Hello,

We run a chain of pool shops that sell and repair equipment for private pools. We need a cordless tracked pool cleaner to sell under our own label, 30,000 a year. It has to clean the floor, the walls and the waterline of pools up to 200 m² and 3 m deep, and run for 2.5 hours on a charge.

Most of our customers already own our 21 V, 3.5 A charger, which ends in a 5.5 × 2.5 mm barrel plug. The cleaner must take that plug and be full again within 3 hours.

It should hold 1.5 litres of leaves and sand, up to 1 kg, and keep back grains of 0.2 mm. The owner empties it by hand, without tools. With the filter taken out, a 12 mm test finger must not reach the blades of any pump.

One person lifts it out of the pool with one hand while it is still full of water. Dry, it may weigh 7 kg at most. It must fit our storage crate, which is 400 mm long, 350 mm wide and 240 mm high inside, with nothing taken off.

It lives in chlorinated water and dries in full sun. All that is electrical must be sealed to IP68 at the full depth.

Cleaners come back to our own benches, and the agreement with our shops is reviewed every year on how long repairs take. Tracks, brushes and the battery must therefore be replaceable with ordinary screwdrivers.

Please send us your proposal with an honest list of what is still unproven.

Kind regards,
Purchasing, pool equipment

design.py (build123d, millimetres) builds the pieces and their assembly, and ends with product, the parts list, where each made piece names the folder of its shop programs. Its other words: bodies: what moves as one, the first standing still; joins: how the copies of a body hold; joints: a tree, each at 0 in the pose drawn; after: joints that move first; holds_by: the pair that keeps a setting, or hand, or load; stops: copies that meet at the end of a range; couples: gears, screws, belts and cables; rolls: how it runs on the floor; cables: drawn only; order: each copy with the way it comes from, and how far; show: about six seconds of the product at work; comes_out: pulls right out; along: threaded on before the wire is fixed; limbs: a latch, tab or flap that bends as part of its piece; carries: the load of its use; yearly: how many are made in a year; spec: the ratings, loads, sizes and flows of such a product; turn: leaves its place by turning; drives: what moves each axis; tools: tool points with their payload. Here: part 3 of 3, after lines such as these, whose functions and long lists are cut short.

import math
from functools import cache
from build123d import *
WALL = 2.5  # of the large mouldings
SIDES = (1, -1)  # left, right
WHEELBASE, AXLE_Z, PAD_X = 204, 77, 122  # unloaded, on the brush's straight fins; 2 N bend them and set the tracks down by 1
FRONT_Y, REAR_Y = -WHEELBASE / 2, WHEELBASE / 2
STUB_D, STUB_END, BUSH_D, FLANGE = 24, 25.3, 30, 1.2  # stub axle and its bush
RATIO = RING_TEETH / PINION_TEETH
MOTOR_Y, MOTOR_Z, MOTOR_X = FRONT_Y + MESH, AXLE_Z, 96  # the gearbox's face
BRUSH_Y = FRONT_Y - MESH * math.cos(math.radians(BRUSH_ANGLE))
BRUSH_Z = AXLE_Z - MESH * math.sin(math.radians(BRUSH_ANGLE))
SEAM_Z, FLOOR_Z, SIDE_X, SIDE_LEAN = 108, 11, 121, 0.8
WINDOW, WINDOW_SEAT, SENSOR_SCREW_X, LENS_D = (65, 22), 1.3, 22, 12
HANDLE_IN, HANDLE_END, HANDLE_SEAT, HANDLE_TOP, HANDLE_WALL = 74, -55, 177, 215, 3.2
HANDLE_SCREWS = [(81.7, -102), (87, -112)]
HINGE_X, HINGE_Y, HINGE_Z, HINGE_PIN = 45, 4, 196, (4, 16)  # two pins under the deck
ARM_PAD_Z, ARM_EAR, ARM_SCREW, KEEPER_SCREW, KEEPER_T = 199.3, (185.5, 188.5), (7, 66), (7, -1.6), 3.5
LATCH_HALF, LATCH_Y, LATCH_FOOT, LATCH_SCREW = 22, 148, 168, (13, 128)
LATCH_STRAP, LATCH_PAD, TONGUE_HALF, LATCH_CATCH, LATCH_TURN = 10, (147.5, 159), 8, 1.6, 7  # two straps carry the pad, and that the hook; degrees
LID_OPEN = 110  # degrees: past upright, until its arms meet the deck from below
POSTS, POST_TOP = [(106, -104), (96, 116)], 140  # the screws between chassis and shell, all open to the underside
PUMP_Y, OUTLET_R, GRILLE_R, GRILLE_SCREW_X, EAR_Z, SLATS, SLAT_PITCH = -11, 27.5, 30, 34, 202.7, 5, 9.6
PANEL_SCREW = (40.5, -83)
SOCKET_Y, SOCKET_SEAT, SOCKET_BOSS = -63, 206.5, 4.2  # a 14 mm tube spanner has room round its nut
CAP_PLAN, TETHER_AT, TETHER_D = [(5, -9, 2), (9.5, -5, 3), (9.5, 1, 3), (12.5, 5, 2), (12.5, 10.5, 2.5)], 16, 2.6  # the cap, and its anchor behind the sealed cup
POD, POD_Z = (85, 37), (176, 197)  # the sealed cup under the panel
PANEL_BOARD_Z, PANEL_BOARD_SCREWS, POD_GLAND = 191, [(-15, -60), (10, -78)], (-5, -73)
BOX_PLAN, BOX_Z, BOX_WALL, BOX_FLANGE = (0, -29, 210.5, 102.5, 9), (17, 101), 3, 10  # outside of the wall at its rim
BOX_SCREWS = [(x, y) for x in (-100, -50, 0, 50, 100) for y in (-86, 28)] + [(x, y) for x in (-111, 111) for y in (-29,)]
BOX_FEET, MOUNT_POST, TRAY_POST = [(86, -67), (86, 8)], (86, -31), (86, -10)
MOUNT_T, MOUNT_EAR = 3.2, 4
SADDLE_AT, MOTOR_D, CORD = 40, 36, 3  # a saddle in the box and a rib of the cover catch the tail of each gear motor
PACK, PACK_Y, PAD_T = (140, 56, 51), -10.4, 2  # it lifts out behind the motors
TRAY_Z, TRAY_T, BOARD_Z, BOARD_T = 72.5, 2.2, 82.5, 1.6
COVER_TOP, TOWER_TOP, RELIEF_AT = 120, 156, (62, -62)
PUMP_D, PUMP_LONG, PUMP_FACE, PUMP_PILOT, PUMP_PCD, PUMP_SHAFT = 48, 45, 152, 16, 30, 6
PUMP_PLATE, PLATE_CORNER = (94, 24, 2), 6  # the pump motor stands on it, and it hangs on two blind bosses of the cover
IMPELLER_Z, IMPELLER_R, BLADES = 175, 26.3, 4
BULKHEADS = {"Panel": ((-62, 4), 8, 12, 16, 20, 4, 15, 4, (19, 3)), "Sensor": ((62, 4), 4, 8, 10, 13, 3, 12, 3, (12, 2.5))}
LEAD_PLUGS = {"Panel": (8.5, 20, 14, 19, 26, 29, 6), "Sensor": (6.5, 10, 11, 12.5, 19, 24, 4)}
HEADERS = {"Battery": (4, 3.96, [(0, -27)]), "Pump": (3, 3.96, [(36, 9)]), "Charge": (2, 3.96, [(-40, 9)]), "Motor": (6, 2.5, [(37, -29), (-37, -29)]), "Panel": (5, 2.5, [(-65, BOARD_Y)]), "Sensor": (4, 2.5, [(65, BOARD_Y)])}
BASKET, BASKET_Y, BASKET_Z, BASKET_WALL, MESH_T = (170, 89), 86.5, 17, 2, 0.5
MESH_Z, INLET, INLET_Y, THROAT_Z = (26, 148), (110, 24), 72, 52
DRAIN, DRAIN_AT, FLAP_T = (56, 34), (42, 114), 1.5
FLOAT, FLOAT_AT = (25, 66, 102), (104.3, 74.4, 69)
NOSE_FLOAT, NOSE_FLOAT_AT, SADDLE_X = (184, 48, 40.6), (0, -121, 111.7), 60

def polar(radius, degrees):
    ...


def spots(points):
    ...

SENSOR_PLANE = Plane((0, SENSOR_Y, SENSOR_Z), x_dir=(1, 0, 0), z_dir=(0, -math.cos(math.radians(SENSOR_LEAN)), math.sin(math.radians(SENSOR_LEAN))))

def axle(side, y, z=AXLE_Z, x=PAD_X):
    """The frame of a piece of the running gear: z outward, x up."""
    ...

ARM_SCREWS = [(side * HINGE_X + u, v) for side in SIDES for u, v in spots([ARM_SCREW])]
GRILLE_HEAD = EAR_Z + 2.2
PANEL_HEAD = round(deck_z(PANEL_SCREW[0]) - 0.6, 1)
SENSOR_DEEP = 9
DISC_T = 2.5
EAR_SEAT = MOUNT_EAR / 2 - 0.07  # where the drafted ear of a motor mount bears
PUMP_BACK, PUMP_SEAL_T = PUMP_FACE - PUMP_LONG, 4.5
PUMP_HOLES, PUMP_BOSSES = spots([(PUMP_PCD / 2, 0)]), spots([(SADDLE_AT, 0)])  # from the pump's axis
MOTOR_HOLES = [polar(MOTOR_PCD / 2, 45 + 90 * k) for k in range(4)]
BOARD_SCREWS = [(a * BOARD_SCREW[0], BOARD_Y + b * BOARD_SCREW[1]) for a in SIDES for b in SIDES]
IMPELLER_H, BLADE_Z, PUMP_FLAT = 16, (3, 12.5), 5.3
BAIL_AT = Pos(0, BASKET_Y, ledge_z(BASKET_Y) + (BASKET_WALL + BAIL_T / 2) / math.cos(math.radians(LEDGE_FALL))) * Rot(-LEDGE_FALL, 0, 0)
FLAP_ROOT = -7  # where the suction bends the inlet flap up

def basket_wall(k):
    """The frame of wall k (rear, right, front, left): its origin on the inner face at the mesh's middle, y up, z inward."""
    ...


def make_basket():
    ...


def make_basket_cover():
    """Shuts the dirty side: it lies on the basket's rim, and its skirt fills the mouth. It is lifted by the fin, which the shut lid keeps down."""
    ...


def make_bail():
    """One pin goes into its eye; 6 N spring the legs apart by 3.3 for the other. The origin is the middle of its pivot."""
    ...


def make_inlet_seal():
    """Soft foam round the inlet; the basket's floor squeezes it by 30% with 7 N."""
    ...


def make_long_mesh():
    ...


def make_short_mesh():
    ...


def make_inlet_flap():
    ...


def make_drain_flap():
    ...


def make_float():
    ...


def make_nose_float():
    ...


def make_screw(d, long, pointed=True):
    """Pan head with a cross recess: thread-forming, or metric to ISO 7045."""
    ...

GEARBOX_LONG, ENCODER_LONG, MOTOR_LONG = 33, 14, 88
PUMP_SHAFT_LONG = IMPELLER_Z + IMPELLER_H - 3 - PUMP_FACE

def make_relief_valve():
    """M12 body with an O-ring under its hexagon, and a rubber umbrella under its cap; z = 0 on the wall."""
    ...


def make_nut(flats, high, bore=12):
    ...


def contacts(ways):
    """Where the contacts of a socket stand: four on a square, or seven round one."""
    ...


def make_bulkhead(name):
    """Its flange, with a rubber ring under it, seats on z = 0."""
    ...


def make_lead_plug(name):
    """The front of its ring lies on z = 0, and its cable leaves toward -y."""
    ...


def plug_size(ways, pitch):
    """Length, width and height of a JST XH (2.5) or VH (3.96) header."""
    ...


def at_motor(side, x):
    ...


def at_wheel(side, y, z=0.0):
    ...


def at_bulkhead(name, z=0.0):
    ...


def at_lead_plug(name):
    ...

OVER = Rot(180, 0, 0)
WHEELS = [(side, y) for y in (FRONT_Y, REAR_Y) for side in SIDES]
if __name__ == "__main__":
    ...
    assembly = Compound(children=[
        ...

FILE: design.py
        Pos(*RELIEF_AT, COVER_TOP) * make_relief_valve(),  # Relief valve-1
        Pos(*RELIEF_AT, COVER_TOP - BOX_WALL) * make_nut(18, 4.5),  # Gland nut-2
        at_bulkhead("Panel") * make_bulkhead("Panel"),  # Panel socket-1
        at_bulkhead("Panel", -BOX_WALL) * make_nut(*BULKHEADS["Panel"][-1], BULKHEADS["Panel"][3]),  # Panel socket nut-1
        at_lead_plug("Panel") * make_lead_plug("Panel"),  # Panel lead plug-1
        at_bulkhead("Sensor") * make_bulkhead("Sensor"),  # Sensor socket-1
        at_bulkhead("Sensor", -BOX_WALL) * make_nut(*BULKHEADS["Sensor"][-1], BULKHEADS["Sensor"][3]),  # Sensor socket nut-1
        at_lead_plug("Sensor") * make_lead_plug("Sensor"),  # Sensor lead plug-1
        Location() * make_basket(),  # Basket-1
        Location() * make_basket_cover(),  # Basket cover-1
        BAIL_AT * make_bail(),  # Bail-1
        Pos(0, INLET_Y, FLOOR_Z + WALL) * make_inlet_seal(),  # Inlet seal-1
        *[Location(basket_wall(k)) * make_long_mesh() for k in (0, 2)],  # Long mesh
        *[Location(basket_wall(k)) * make_short_mesh() for k in (1, 3)],  # Short mesh
        Pos(0, INLET_Y, THROAT_Z) * make_inlet_flap(),  # Inlet flap-1
        *[Pos(x, y, FLOOR_Z) * Rot(0, 180, 0) * make_drain_flap() for x, y in spots([DRAIN_AT])],  # Drain flap
        *[Pos(side * FLOAT_AT[0], *FLOAT_AT[1:]) * make_float() for side in SIDES],  # Float
        Pos(*NOSE_FLOAT_AT) * make_nose_float(),  # Nose float-1
        *[at_wheel(side, y, STUB_END + DISC_T) * make_screw(4.2, 16) for side, y in WHEELS],  # Wheel screw
        *[Pos(x, y, POST_TOP - WALL) * OVER * make_screw(4.2, 16) for x, y in spots(POSTS)],  # Shell screw
        *[Pos(x, y, BOX_Z[0] - WALL) * OVER * make_screw(4.2, 16) for x, y in spots(BOX_FEET)],  # Foot screw
        *[Pos(x, y, BOX_Z[1] + 3.5) * make_screw(3.5, 13) for x, y in BOX_SCREWS],  # Cover screw
        *[Pos(x, y, HANDLE_SEAT - WALL) * OVER * make_screw(3.5, 13) for x, y in spots(HANDLE_SCREWS)],  # Handle screw
        *[Pos(side * GRILLE_SCREW_X, PUMP_Y, GRILLE_HEAD) * make_screw(3.5, 13) for side in SIDES],  # Grille screw
        *[Pos(x, y, MOTOR_Z + EAR_SEAT) * make_screw(3.5, 13) for x, y in spots([MOUNT_POST])],  # Mount screw
        *[Pos(x, y, TRAY_Z + TRAY_T) * make_screw(3.5, 13) for x, y in spots([TRAY_POST])],  # Tray screw
        *[Pos(x, y, PANEL_HEAD) * make_screw(2.9, 9.5) for x, y in spots([PANEL_SCREW])],  # Panel screw
        *[Pos(x, y, BOARD_Z + BOARD_T) * make_screw(2.9, 9.5) for x, y in BOARD_SCREWS],  # Board screw
        *[Pos(side * HINGE_X + x, y, HINGE_Z - HINGE_PIN[0] / 2 - KEEPER_T) * OVER * make_screw(2.9, 9.5) for side in SIDES for x, y in spots([KEEPER_SCREW])],  # Keeper screw
        *[Pos(x, y, ARM_EAR[0]) * OVER * make_screw(2.9, 9.5) for x, y in ARM_SCREWS],  # Arm screw
        *[Pos(x, y, LATCH_FOOT) * OVER * make_screw(2.9, 9.5) for x, y in spots([LATCH_SCREW])],  # Latch screw
        *[Location(SENSOR_PLANE) * Pos(side * SENSOR_SCREW_X, 0, -SENSOR_DEEP - 2.7) * OVER * make_screw(2.9, 9.5) for side in SIDES],  # Sensor screw
        *[Pos(x, y, PANEL_BOARD_Z) * OVER * make_screw(2.2, 6.5) for x, y in PANEL_BOARD_SCREWS],  # Panel board screw
        *[Location(axle(side, MOTOR_Y, MOTOR_Z, MOTOR_X + MOUNT_T)) * Pos(x, y) * make_screw(3, 8, False) for side in SIDES for x, y in MOTOR_HOLES],  # Motor screw
        *[Pos(x, PUMP_Y, PUMP_BACK - PUMP_PLATE[2]) * OVER * make_screw(3.5, 9.5) for x, _ in PUMP_BOSSES],  # Plate screw
        *[Pos(x, PUMP_Y, PUMP_BACK - PUMP_PLATE[2]) * OVER * make_screw(3, 8, False) for x, _ in PUMP_HOLES],  # Pump screw
        Pos(0, PUMP_Y, IMPELLER_Z + IMPELLER_H) * make_screw(3, 8, False),  # Impeller screw-1
    ])

BLUE, BLACK = "#7f9fe2 plastic", "#262626 plastic"
UP, DOWN, FORE, AFT = [0, 0, 1], [0, 0, -1], [0, -1, 0], [0, 1, 0]
HANDS = list(zip((1, 2), ("left", "right"), SIDES))


def made(name, material, finish, **more):
    return {name: {"folder": name.lower().replace(" ", "_"), "material": material, "finish": finish, **more}}


def bought(name, what, material, finish, grams, **more):
    return {name: {"bought": what, "material": material, "finish": finish, "grams": grams, **more}}


def screws(what, *names):
    return {f"{name} screw": {"bought": what, "material": "stainless steel 316", "finish": "stainless steel"} for name in names}


def thread(male, d, pitch, z0, z1, x=0, y=0):
    return {"male": male, "d": d, "pitch": pitch, "from": [x, y, z0], "to": [x, y, z1]}


def connector(name, rating, pitch, grams):
    """A sealed socket with its nut, and the plug that screws into it."""
    (_, ways, mate, neck, _, face, tail, _, nut), reach = BULKHEADS[name], LEAD_PLUGS[name][0]
    socket = f"circular connector M{mate} A, {ways} pins, panel, front mount, {rating}, IP68"
    return {**bought(f"{name} socket", socket, "stainless steel 316", "stainless steel", grams[0], threads=[thread(True, neck, pitch, 0, -tail), thread(False, mate, 1, face, face - reach - 0.5)]),
            **bought(f"{name} socket nut", f"panel nut M{neck} x {pitch}", "stainless steel 316", "stainless steel", grams[1], threads=[thread(False, neck, pitch, 0, -nut[1])]),
            **bought(f"{name} lead plug", f"circular cable plug M{mate} A, {ways} pins, angled, {rating}, IP68", "stainless steel and TPU", "black plastic", grams[2], threads=[thread(True, mate, 1, 0, reach)])}


def copies(name, *numbers):
    """Copies 1 to n of a piece, or those listed."""
    return [f"{name}-{k}" for k in (range(1, numbers[0] + 1) if len(numbers) == 1 else numbers)]


def put(what, way=None, travel=40):
    return {"put": [what] if isinstance(what, str) else what, **({"from": list(way), "travel": travel} if way else {})}


def motor_steps(k, hand, side):
    """The motor is lowered with its ear up, slid into the box's wall and turned down on its post; the cross pin goes in when it is fast."""
    out = [side, 0, 0]
    return [{"group": f"{hand} motor", "steps": [put([f"Gear motor-{k}", f"Gear motor shaft-{k}"]), put(f"Motor mount-{k}", out), put(copies("Motor screw", *range(4 * k - 3, 4 * k + 1)), out)]},
            {"put": [f"@{hand} motor"], "turn": {"at": [0, MOTOR_Y, MOTOR_Z], "axis": [1, 0, 0], "angle": 30}, "path": [[-15 * side, 0, 0], [0, 0, 70]]}, put(f"Mount screw-{k}", UP),
            put(f"Cross pin-{k}", -(at_motor(side, 0) * Pos(1, 0, 0)).position + at_motor(side, 0).position, 20)]


def brush_steps(k, hand, side):
    return [put(f"Pinion bush-{2 * k - 1}", [side, 0, 0]), put(f"Pinion bush-{2 * k}", [-side, 0, 0], 15),
            {"group": f"{hand} brush", "steps": [put(f"Brush core-{k}"), put(f"Brush sleeve-{k}", [-side, 0, 0], 100)]},
            put(f"@{hand} brush", DOWN, 100), put(f"Brush pinion-{k}", [side, 0, 0], 90)]


def track_steps(k, hand, side):
    out, pairs = [side, 0, 0], lambda name: copies(name, k, k + 2)
    return [put(f"Side plate-{k}", out), put(f"Drive pinion-{k}", out), put(pairs("Wheel bush"), out), put([f"Drive wheel-{k}", f"Idler-{k}"], out), put(pairs("Wheel disc"), out), put(pairs("Wheel screw"), out),
            put(f"Track-{k}", out, 50), put(pairs("Wheel face"), out), put(pairs("Hub cap"), out)]


def cable(d, colour, *points):
    """One cable through these places, each with its heading."""
    return {"d": d, "finish": f"{colour} rubber", "through": [["frame", *([round(n, 2) for n in Vector(v)] for v in point)] for point in points]}


def loom(d, colours, starts, way, between, ends):
    """Cores that leave their starts along the way given, run side by side through the points between, and drop on to their ends."""
    cables, ring = [], d * 0.53 / math.sin(math.pi / len(colours))
    for k, (colour, start, end) in enumerate(zip(colours, starts, ends)):
        through = [(start, way)]
        for at, heading in between:
            heading = Vector(heading).normalized()
            aside = heading.cross(Vector(UP)).normalized()
            u, v = polar(ring, 360 * k / len(colours))
            through.append((Vector(at) + aside * u + heading.cross(aside) * v, heading))
        cables.append(cable(d, colour, *through, (end, DOWN)))
    return cables


def row(at, count, pitch, along=(1, 0, 0)):
    return [Vector(at) + Vector(along) * pitch * (k - (count - 1) / 2) for k in range(count)]


def plug_ways(name, k=0):
    """Where the cores enter a plug."""
    count, pitch, places = HEADERS[name]
    return row((*places[k], BOARD_Z + BOARD_T + plug_size(count, pitch)[2] + 2.8), count, pitch)


def motor_cables(k, side):
    tail = Vector(side * (MOTOR_X - MOTOR_LONG + 7), MOTOR_Y, MOTOR_Z + MOTOR_D / 2 - 2)
    return loom(1.3, ("yellow", "white", "black", "blue", "red", "black"), row(tail, 6, 2), UP, [((side * 27, -45, 105), (side * 0.5, 1, 0))], plug_ways("Motor", k - 1))


def cups(name):
    """The solder cups of a socket, inside the box."""
    _, ways, *_, tail, long, _ = BULKHEADS[name]
    return [(at_bulkhead(name, -tail - long) * Pos(x, y)).position for x, y in contacts(ways)]


def lead_end(name):
    *_, bend, arm, _ = LEAD_PLUGS[name]
    return (at_lead_plug(name) * Pos(0, -arm, bend)).position, AFT


def slack(side):
    """A loop under a socket. All leads from the cover are 150 long, so that it lies upside down behind the open box while they are plugged."""
    return [((side * 73, 5, 94), (side, 0, 0)), ((side * 92, -12, 96), FORE), ((side * 90, -42, 100), FORE), ((side * 78, -52, 102), (-side, 0, 0)), ((side * 66, -36, 103), AFT)]

def panel_cables():
    """An 8-core lead: three lamps, the button, and two cores each for the charge's plus and the ground. It is 290 long, so that the shell stands beside the chassis while it is plugged."""
    *pads, ground = row((POD_GLAND[0], POD_GLAND[1] - 1, PANEL_BOARD_Z), 5, 4.2)
    sleeve, pin = (row((0, SOCKET_Y + y, SOCKET_SEAT - 18.5), 2, 1.2) for y in (-4, 0))
    mouth, signals, (minus, plus) = Vector(*POD_GLAND, POD_Z[0] + 8), ("white", "yellow", "green", "blue"), plug_ways("Charge")
    jacket = [mouth + Vector(polar(1.7, 180 + 45 * k)) for k in range(8)]
    return [*loom(1.2, (*signals, "black", "black", "red", "red"), pads + sleeve + pin, DOWN, [], jacket),
            cable(1.2, "black", (sleeve[1], DOWN), ((5, -69, 182), (0.3, -1, 0)), (ground, UP)),
            cable(LEAD_PLUGS["Panel"][-1], "black", (mouth, DOWN), ((*POD_GLAND, POD_Z[0] - 21), DOWN), ((17, -73, 134), (1, 0, 0)), ((40, -93, 137), FORE), ((18, -114, 139), (-1, 0, 0)),
                  ((-40, -114, 139), (-1, 0, 0)), ((-62, -92, 138), AFT), lead_end("Panel")),
            *loom(1.2, (*signals, "black"), cups("Panel")[:5], DOWN, slack(-1), plug_ways("Panel")),
            *loom(1.2, ("black", "red", "red"), cups("Panel")[5:], DOWN,
                  [((-52, -1, 91), (1, -0.3, 0)), ((0, -2, 90), (1, 0, 0)), ((12, 6, 92), AFT), ((0, 14, 96), (-1, 0, 0)), ((-28, 11, 104), (-1, 0, 0))], [minus, *row(plus, 2, 1.2)])]


def sensor_cables():
    """A 4-core lead, 300 long."""
    tail = SENSOR_PLANE.from_local_coords((0, 0, -SENSOR_DEEP - 14.7))
    return [cable(LEAD_PLUGS["Sensor"][-1], "black", (tail, -NOSE_OUT), ((17, -86, 158), (1, 0, 0)), ((64, -100, 154), (1, 0, 0)), ((88, -76, 152), AFT),
                  ((88, -48, 152), AFT), ((66, -30, 154), (-1, 0, 0)), ((40, -56, 151), FORE), ((53, -76, 145), (1, 0, 0)), ((66, -58, 138), AFT), lead_end("Sensor")),
            *loom(1.2, ("yellow", "white", "black", "red"), cups("Sensor"), DOWN, slack(1), plug_ways("Sensor"))]


GEAR_MOTOR = "planetary gear motor 36 mm, short can, 24 V, 200 rpm, 0.45 N m, 0.75 A, 27:1, with Hall encoder and cross-drilled shaft"
PUMP_MOTOR = "brushless motor 48 mm, 18 V, 45 W, 2.4 A, 2800 rpm, 0.125 N m, on two ball bearings"
HEADER_COPIES = [(name, k + 1) for name, (_, _, places) in HEADERS.items() for k in range(len(places))]
NOSE_OUT = SENSOR_PLANE.z_dir
OPENED = {"latch": LATCH_TURN, "lid": LID_OPEN}
WHEEL_SPEED = round(200 * 18.5 / 24 / RATIO * 6)  # degrees a second on the pack's 18.5 V: 15 m a minute

product = {
    "name": "Cordless tracked pool cleaner",
    "yearly": 30000,
    "pieces": {
        **made("Chassis", "ASA", BLUE), **made("Shell", "ASA", BLUE), **made("Handle", "ASA", BLUE), **made("Outlet grille", "ASA", BLUE),
        **made("Lid", "PC", "#2e2a2c translucent plastic"), **made("Latch", "acetal (POM)", "#e8701a plastic"), **made("Hinge arm", "PBT-GF30", BLACK), **made("Hinge keeper", "PBT-GF30", BLACK),
        **made("Control panel", "PC-ABS", "#38383a plastic"), **made("Panel cup", "PC-ABS", BLACK), **made("Button", "silicone", "#f09a10 rubber"),
        **made("Lamp lens", "PC", "#2a40d8 plastic"), **made("Charge cap", "silicone", "black rubber"), **made("Sensor window", "PC", "#101014 plastic"),
        **made("Track", "TPU", "black rubber"), **made("Side plate", "ASA", BLACK), **made("Wheel face", "ASA", BLACK), **made("Hub cap", "ASA", BLACK),
        **made("Drive wheel", "acetal (POM)", BLACK), **made("Idler", "acetal (POM)", BLACK), **made("Wheel bush", "HDPE", "white plastic"), **made("Wheel disc", "PBT-GF30", BLACK),
        **made("Drive pinion", "acetal (POM)", "white plastic"), **made("Brush pinion", "acetal (POM)", "white plastic"), **made("Pinion bush", "HDPE", "white plastic"), **made("Drive bush", "HDPE", "white plastic"),
        **made("Brush core", "ABS", BLACK), **made("Brush sleeve", "TPE", "#38383a rubber"), **made("Brush rod", "stainless steel 316", "stainless steel"),
        **made("Box", "PC-ABS", "dark grey plastic"), **made("Box cover", "PC-ABS", "dark grey plastic"), **made("Box gasket", "silicone", "red rubber"),
        **made("Battery pad", "foam", "black foam"), **made("Tray", "ABS V0", "light grey plastic"), **made("Impeller", "PP-GF30", BLACK),
        **made("Motor mount", "PBT-GF30", BLACK), **made("Pump plate", "galvanised steel DX51D", "zinc steel"),
        **made("Main board", "FR4", "green"), **made("Panel board", "FR4", "green"),
        **made("Basket", "PP", "dark grey plastic"), **made("Basket cover", "PP", "dark grey plastic"), **made("Bail", "PP", "dark grey plastic"), **made("Inlet seal", "foam", "black foam"),
        **made("Long mesh", "fabric", "white fabric"), **made("Short mesh", "fabric", "white fabric"),
        **made("Inlet flap", "silicone", "grey rubber"), **made("Drain flap", "rubber EPDM", "black rubber"), **made("Float", "foam", "white foam"), **made("Nose float", "foam", "white foam"),  # rigid closed-cell foam
        **bought("Gear motor", GEAR_MOTOR, "steel and zinc", "steel", 320, threads=[thread(False, 3, 0.5, 0, -7, x, y) for x, y in MOTOR_HOLES]),
        **bought("Gear motor shaft", GEAR_MOTOR, "stainless steel 316", "stainless steel", 11),
        **bought("Pump motor", PUMP_MOTOR, "steel and aluminium", "steel", 430, threads=[thread(False, 3, 0.5, -PUMP_LONG, 7 - PUMP_LONG, x, y) for x, y in PUMP_HOLES]),
        **bought("Pump shaft", PUMP_MOTOR, "stainless steel 316", "stainless steel", 9, threads=[thread(False, 3, 0.5, PUMP_SHAFT_LONG, PUMP_SHAFT_LONG - 9)]),
        **bought("Drive seal", "rotary shaft seal 8 x 16 x 5, two lips, FKM, stainless spring", "rubber FKM", "black rubber", 1.8),
        **bought("Pump seal", "rotary shaft seal 6 x 12 x 4.5, FKM, stainless spring", "rubber FKM", "black rubber", 1),
        **bought("Battery", "lithium-ion battery pack 18.5 V 7.8 Ah 144 Wh, 5S3P, with protection board and thermistor", "lithium-ion cells", "#2f6fc0 plastic", 875),
        **bought("Sensor", "underwater ultrasonic ranging sensor, 5 V 20 mA, potted IP68, with lead", "ABS", "#1c2233 plastic", 24),
        **bought("Charge socket", "DC barrel socket, panel 5.5 x 2.5, M12, 24 V 5 A, sealed", "PA6-GF30", "black plastic", 2.6, threads=[thread(True, 12, 1, 0, -14)]),
        **bought("Socket nut", "panel nut M12 x 1", "brass", "nickel", 2, threads=[thread(False, 12, 1, 0, -4.3)]),
        **bought("Gland", "dome-nut gland M12 x 1.5 for 6 mm cable, 15 across flats, nylon, IP68", "PA6", "black plastic", 4, threads=[thread(True, 12, 1.5, 0, -8)]),
        **bought("Relief valve", "screw-in pressure relief valve M12 x 1.5 for battery housings, opens outward at 0.35 bar, with O-ring, IP68", "PA6", "black plastic", 3, threads=[thread(True, 12, 1.5, 0, -10)]),
        **bought("Gland nut", "gland locknut M12 x 1.5, nylon", "PA6", "black plastic", 1, threads=[thread(False, 12, 1.5, 0, -4.5)]),
        **connector("Panel", "30 V, 2 A", 1.5, (21, 2.8, 23)), **connector("Sensor", "30 V, 3 A", 0.75, (6.3, 1, 6)),
        **{key: value for name, (ways, pitch, _) in HEADERS.items() for part in ("header", "plug")
           for key, value in bought(f"{name} {part}", f"JST {'XH 3 A' if pitch < 3 else 'VH 10 A'} connector {part}, {ways} ways, keyed", "PA6", "white plastic", round(0.1 * ways * pitch, 1)).items()},
        **{f"{name} pin": {"bought": f"ISO2338 {size}", "material": "stainless steel 316", "finish": "stainless steel"} for name, size in (("Cross", "2.5x12"), ("Hinge", "4x16"))},
        "Brush washer": {"bought": "NYLON M8"},
        **screws("TAPPING 4.2x16", "Wheel", "Shell", "Foot"), **screws("TAPPING 3.5x9.5", "Plate"), **screws("TAPPING 3.5x13", "Cover", "Handle", "Grille", "Mount", "Tray"),
        **screws("TAPPING 2.9x9.5", "Keeper", "Arm", "Panel", "Board", "Latch", "Sensor"), **screws("TAPPING 2.2x6.5", "Panel board"),
        **screws("ISO7045 M3x8", "Motor", "Pump", "Impeller"),  # with a locking patch on the thread
    },
    "bodies": {
        "frame": ["Chassis-1"],
        **{f"{hand} wheel": [f"Drive wheel-{k}", f"Wheel face-{k}", f"Hub cap-{k}"] for k, hand, _ in HANDS},
        **{f"{hand} idler": [f"Idler-{k}", f"Wheel face-{k + 2}", f"Hub cap-{k + 2}"] for k, hand, _ in HANDS},
        **{f"{hand} pinion": [f"Drive pinion-{k}", f"Gear motor shaft-{k}", f"Cross pin-{k}"] for k, hand, _ in HANDS},
        **{f"{hand} brush": [f"Brush pinion-{k}", f"Brush core-{k}", f"Brush sleeve-{k}"] for k, hand, _ in HANDS},
        "impeller": ["Impeller-1", "Pump shaft-1", "Impeller screw-1"],
        "lid": ["Lid-1", "Latch-1", *copies("Latch screw", 2), *copies("Hinge arm", 2), *copies("Arm screw", 4)],
        "basket": ["Basket-1", *copies("Long mesh", 2), *copies("Short mesh", 2), "Inlet flap-1"],
        "bail": ["Bail-1"],
        "basket cover": ["Basket cover-1"],
    },
    "joins": [
        *([f"{a}-{k}", f"{b}-{k}", "press"] for k in (1, 2) for a, b in (("Cross pin", "Gear motor shaft"), ("Brush sleeve", "Brush core"))),
        *([f"Brush pinion-{k}", f"Brush core-{k}", "press"] for k in (1, 2)),  # a tapered hexagon, pushed home by hand: what keeps it there is the wheel's web
        *([face, wheel, "snap"] for face, wheel in zip(copies("Wheel face", 4), copies("Drive wheel", 2) + copies("Idler", 2))),
        *([f"Hub cap-{k}", f"Wheel face-{k}", "snap"] for k in range(1, 5)),
        ["Battery pad-1", "Box-1", "glue"], ["Inlet seal-1", "Chassis-1", "glue"], ["Charge socket-1", "Control panel-1", "glue"],  # the socket is bedded in sealant
        *([name, "Chassis-1", "snap"] for name in copies("Drain flap", 2) + copies("Side plate", 2)), ["Inlet flap-1", "Basket-1", "snap"], ["Charge cap-1", "Control panel-1", "snap"],
        *([name, "Basket-1", "weld"] for name in copies("Long mesh", 2) + copies("Short mesh", 2)),
        *([name, "Box-1", "press"] for name in copies("Drive seal", 2)), *([name, "Box cover-1", "press"] for name in copies("Pump seal", 2)),
        *([name, "Control panel-1", "glue"] for name in copies("Lamp lens", 3)),
        ["Button-1", "Control panel-1", "snap"], ["Panel cup-1", "Control panel-1", "weld"],
        *([f"{name} header-{k}", "Main board-1", "solder"] for name, k in HEADER_COPIES),
        *([f"{name} plug-{k}", f"{name} header-{k}", "press"] for name, k in HEADER_COPIES),  # the housings' own friction lock
    ],
    "joints": [
        *({"name": f"{hand} {what}", "type": "hinge", "on": "frame", "moves": f"{hand} {what}", "at": [side * x, y, z], "axis": [1, 0, 0]} for _, hand, side in HANDS
          for what, x, y, z in (("wheel", PAD_X + 13, FRONT_Y, AXLE_Z), ("idler", PAD_X + 13, REAR_Y, AXLE_Z), ("pinion", PAD_X - 2, MOTOR_Y, MOTOR_Z), ("brush", PAD_X - 2, BRUSH_Y, BRUSH_Z))),
        {"name": "impeller", "type": "hinge", "on": "frame", "moves": "impeller", "at": [0, PUMP_Y, PUMP_FACE], "axis": UP},
        {"name": "lid", "type": "hinge", "on": "frame", "moves": "lid", "at": [0, HINGE_Y, HINGE_Z], "axis": [1, 0, 0], "range": [0, LID_OPEN], "after": {"latch": LATCH_TURN}, "holds_by": "hand"},  # open, it leans on its stop
        {"name": "basket", "type": "slide", "on": "frame", "moves": "basket", "at": [0, BASKET_Y, 160], "axis": UP, "range": [0, 190], "after": OPENED, "comes_out": True, "holds_by": "hand"},
        {"name": "bail", "type": "hinge", "on": "basket", "moves": "bail", "at": list(BAIL_AT.position), "axis": [1, 0, 0], "range": [0, 180], "after": {**OPENED, "basket": 60}, "holds_by": "hand"},
        {"name": "basket cover", "type": "slide", "on": "basket", "moves": "basket cover", "at": [0, BASKET_Y, 175], "axis": UP, "range": [0, 60], "after": OPENED, "comes_out": True, "holds_by": "hand"},
    ],
    "limbs": [{"name": "latch", "of": "Latch-1", "box": [[-LATCH_HALF - 1, LATCH_Y - 3, 135], [LATCH_HALF + 1, LATCH_Y + 14, LATCH_FOOT - 3]], "at": [0, LATCH_Y - 0.8, LATCH_FOOT - 3], "axis": [-1, 0, 0], "range": [0, LATCH_TURN]},
              {"name": "cap", "of": "Charge cap-1", "box": [[-14, -13, -4], [14, TETHER_AT - 3.5, 8]], "at": [0, SOCKET_Y + TETHER_AT - 3.5, SOCKET_SEAT + 1.1], "axis": [-1, 0, 0], "range": [0, 90]},
              {"name": "inlet flap", "of": "Inlet flap-1", "box": [[-INLET[0], FLAP_ROOT, -0.5], [INLET[0], INLET[1], 3]], "at": [0, INLET_Y + FLAP_ROOT, THROAT_Z + FLAP_T], "axis": [1, 0, 0], "range": [0, 70]}],
    "stops": [{"joint": "lid", "at": 0, "between": ["Lid-1", "Shell-1"]}, {"joint": "lid", "at": LID_OPEN, "between": ["Hinge arm-1", "Shell-1"]}, {"joint": "basket", "at": 0, "between": ["Basket-1", "Shell-1"]},
              {"joint": "bail", "at": 0, "between": ["Bail-1", "Basket-1"]}, {"joint": "basket cover", "at": 0, "between": ["Basket cover-1", "Basket-1"]}],
    "couples": [couple for k, hand, _ in HANDS for couple in (
        {"follows": f"{hand} pinion", "drive": f"{hand} wheel", "ratio": RATIO, "between": [f"Drive pinion-{k}", f"Drive wheel-{k}"]},
        {"follows": f"{hand} brush", "drive": f"{hand} wheel", "ratio": RATIO, "between": [f"Brush pinion-{k}", f"Drive wheel-{k}"]},
        {"follows": f"{hand} idler", "drive": f"{hand} wheel", "between": [f"Idler-{k}", f"Drive wheel-{k}"], "belt": f"Track-{k}"})],
    "drives": [*({"joint": f"{hand} wheel", "by": [f"Gear motor-{k}", f"Gear motor shaft-{k}"], "rated": 1.9, "peak": 4.5, "speed": WHEEL_SPEED} for k, hand, _ in HANDS),
               {"joint": "impeller", "by": ["Pump motor-1", "Pump shaft-1"], "rated": 0.125, "peak": 0.17, "speed": 2800 * 6}],
    "tools": [{"on": "Basket-1", "at": [0, BASKET_Y, 70], "payload_kg": 1}],
    # Supply: the pack gives 18.5 V (21 V full), 3 A on average and 6.5 A at most, through its protection board and the main board's 10 A fuse.
    # Rails: VBAT to the three drivers; 5 V, 0.1 A from the regulator, switched off in sleep for the encoders and the sensor; 3.3 V, 0.05 A to the controller and the inertial sensor.
    # Left and right gear motor, 0.75 A rated and limited to 1.6 A: a DRV8871 each, with the Hall pulses on the same 6-way lead.
    # Pump motor, 2.4 A from the pack, 2 A rated and 3 A at most in a phase: sensorless three-phase driver DRV10987D, on the 3-way lead. The controller stops it when its current shows that it runs dry.
    # Ultrasonic sensor: 4-core lead to the M8 socket. Button and three lamps: 4 cores of the panel's lead to the M12 socket; the button wakes the controller, and has it stop all drives.
    # Charger, 21 V 3.5 A: socket, two pairs of cores of the panel's lead, two MOSFETs back to back, fuse, pack. The charger's voltage wakes the controller and locks the drives;
    # it closes the MOSFETs only while the pack's thermistor reads 0 to 45 C, and stops the drives at 55 C. A diode and resistor pass 10 mA to wake a flat pack.
    "cables": [
        *loom(2, ("red", "black", "white", "black"), row((0, PACK_Y - PACK[1] / 2, 50), 4, 3.96), FORE, [((0, -50, 70), (0, -0.05, 1)), ((0, -39, 103.5), AFT)], plug_ways("Battery")),
        *(core for k, _, side in HANDS for core in motor_cables(k, side)),
        *loom(1.8, ("blue", "yellow", "green"), row((0, PUMP_Y + 17, PUMP_BACK), 3, 3.96), DOWN,
              [((-12, 2, 98), (-1, -0.5, 0)), ((-25, -9, 98), FORE), ((-12, -18, 98.5), (1, 0, 0)), ((36, -17, 98.5), (1, 0, 0)), ((52, -5, 100), AFT), ((46, 7, 105), (-1, 0.4, 0))], plug_ways("Pump")),
        *sensor_cables(), *panel_cables(),
    ],
    "order": [
        put("Chassis-1"), put(copies("Drain flap", 2), DOWN), put([*copies("Float", 2), "Nose float-1", "Inlet seal-1"], UP, 110),
        {"group": "drive unit", "steps": [
            put("Box-1"), *(put(f"Drive seal-{k}", [side, 0, 0], 20) for k, _, side in HANDS), *(step for hand in HANDS for step in motor_steps(*hand)), put("Battery pad-1", UP, 100), put("Battery-1", UP, 100),
            {"group": "controller", "steps": [put("Main board-1"), put([f"{name} header-{k}" for name, k in HEADER_COPIES], UP), put("Tray-1", DOWN), put(copies("Board screw", 4), UP)]},
            put("@controller", UP, 60), put(copies("Tray screw", 2), UP, 60), put("Box gasket-1", UP),
            {"group": "pump", "steps": [put("Box cover-1"), put("Pump seal-1", UP), put("Pump seal-2", UP),
                                        {"group": "pump drive", "steps": [put(["Pump motor-1", "Pump shaft-1"]), put("Pump plate-1", DOWN), put(copies("Pump screw", 2), DOWN)]},
                                        put("@pump drive", DOWN, 100), put(copies("Plate screw", 2), DOWN), put([*(f"{name} socket-1" for name in BULKHEADS), "Relief valve-1"], UP),
                                        put([*(f"{name} socket nut-1" for name in BULKHEADS), "Gland nut-2"], DOWN)]},
            put([f"{name} plug-{k}" for name, k in HEADER_COPIES], UP),  # with the cover lying behind the box
            put("@pump", UP), put(copies("Cover screw", len(BOX_SCREWS)), UP), put("Impeller-1", UP), put("Impeller screw-1", UP)]},
        put("@drive unit", UP, 130), *(put(f"Drive bush-{k}", [side, 0, 0]) for k, _, side in HANDS), put(copies("Foot screw", 4), DOWN),
        {"group": "top", "steps": [
            put("Shell-1"), put("Sensor window-1", NOSE_OUT), put("Sensor-1", -NOSE_OUT, 20), put(copies("Sensor screw", 2), -NOSE_OUT, 15), put("Handle-1", UP, 50), put(copies("Handle screw", 4), DOWN, 80),
            {"group": "panel", "steps": [
                put("Control panel-1"), put(copies("Lamp lens", 3), DOWN), put("Button-1", UP), put("Charge socket-1", UP), put("Socket nut-1", DOWN), put("Panel board-1", DOWN), put(copies("Panel board screw", 2), DOWN),
                {"group": "cup", "steps": [put("Panel cup-1"), put("Gland-1", DOWN), put("Gland nut-1", UP)]}, put("@cup", DOWN), put("Charge cap-1", UP)]},
            put("@panel", UP, 70), put(copies("Panel screw", 2), UP),
            {"group": "filter", "steps": [put("Basket-1"), put("Inlet flap-1", UP, 150), *({"put": [name], "path": [list(basket_wall(k).z_dir * 2), [0, 0, 170]]} for name, k in (("Long mesh-1", 0), ("Long mesh-2", 2), ("Short mesh-1", 1), ("Short mesh-2", 3))),
                                          put("Bail-1", UP), put("Basket cover-1", UP)]},
            put("@filter", UP, 190),
            {"group": "hatch", "steps": [put("Lid-1"), put(["Latch-1", *copies("Hinge arm", 2)], DOWN), put(copies("Latch screw", 2) + copies("Arm screw", 4), DOWN)]},
            {"put": ["@hatch"], "turn": {"at": [0, HINGE_Y, HINGE_Z], "axis": [1, 0, 0], "angle": LID_OPEN}, "path": [[0, 30, 0], [0, 0, 40]]},
            *({"put": [f"Hinge pin-{k}"], "path": [[13 * side, 0, 0], [0, 0, -100]]} for k, _, side in HANDS),
            {"put": copies("Hinge keeper", 2), "path": [[0, 0, -5], [0, -22, -50], [0, 0, -50]]}, put(copies("Keeper screw", 4), DOWN, 100)]},
        put([f"{name} lead plug-1" for name in BULKHEADS], UP),  # with the shell standing beside the chassis
        put("@top", UP, 200), put(copies("Shell screw", 4), DOWN, 150), put("Outlet grille-1", UP, 60), put(copies("Grille screw", 2), UP),
        *brush_steps(*HANDS[0]), *brush_steps(*HANDS[1])[:-1], put("Brush washer-1", DOWN, 60), put("Brush rod-1", [-1, 0, 0], 260), brush_steps(*HANDS[1])[-1],
        *(step for hand in HANDS for step in track_steps(*hand)),
    ],
    "rolls": {"along": [0, -1, 0], "wheels": [[f"{hand} wheel", f"Drive wheel-{k}"] for k, hand, _ in HANDS]},  # the wheels roll on their tracks, which lie on the floor
    "show": [{"move": {"roll": 400, "impeller": 2160, "inlet flap": 70}, "seconds": 1.8, "steady": True}, {"move": {"roll": 0, "impeller": 4320}, "seconds": 1.6, "steady": True},
             {"move": {"latch": LATCH_TURN, "inlet flap": 0}, "seconds": 0.3}, {"move": {"lid": LID_OPEN}, "seconds": 0.8}, {"move": {"bail": 107, "latch": 0}, "seconds": 0.4}, {"move": {"basket": 120}, "seconds": 0.8},
             {"move": {"basket": 0}, "seconds": 0.6}, {"move": {"bail": 0, "latch": LATCH_TURN}, "seconds": 0.3}, {"move": {"lid": 0}, "seconds": 0.6}, {"move": {"latch": 0}, "seconds": 0.2}],
    "carries": [{"on": ["Handle-1"], "newtons": 110, "way": UP}],  # lifted out full of water
    "spec": {"size": [313, 356, 216], "grams": 6000,
             "volts": 18.5, "watts": 55, "ip": 68, "run_hours": 2.5,
             "flows": [{"of": "water", "bar": 0.05, "in": [0, INLET_Y, FLOOR_Z + 2], "out": [0, PUMP_Y + SLAT_PITCH / 2, 200], "open": {"inlet flap": 70}}]},
}
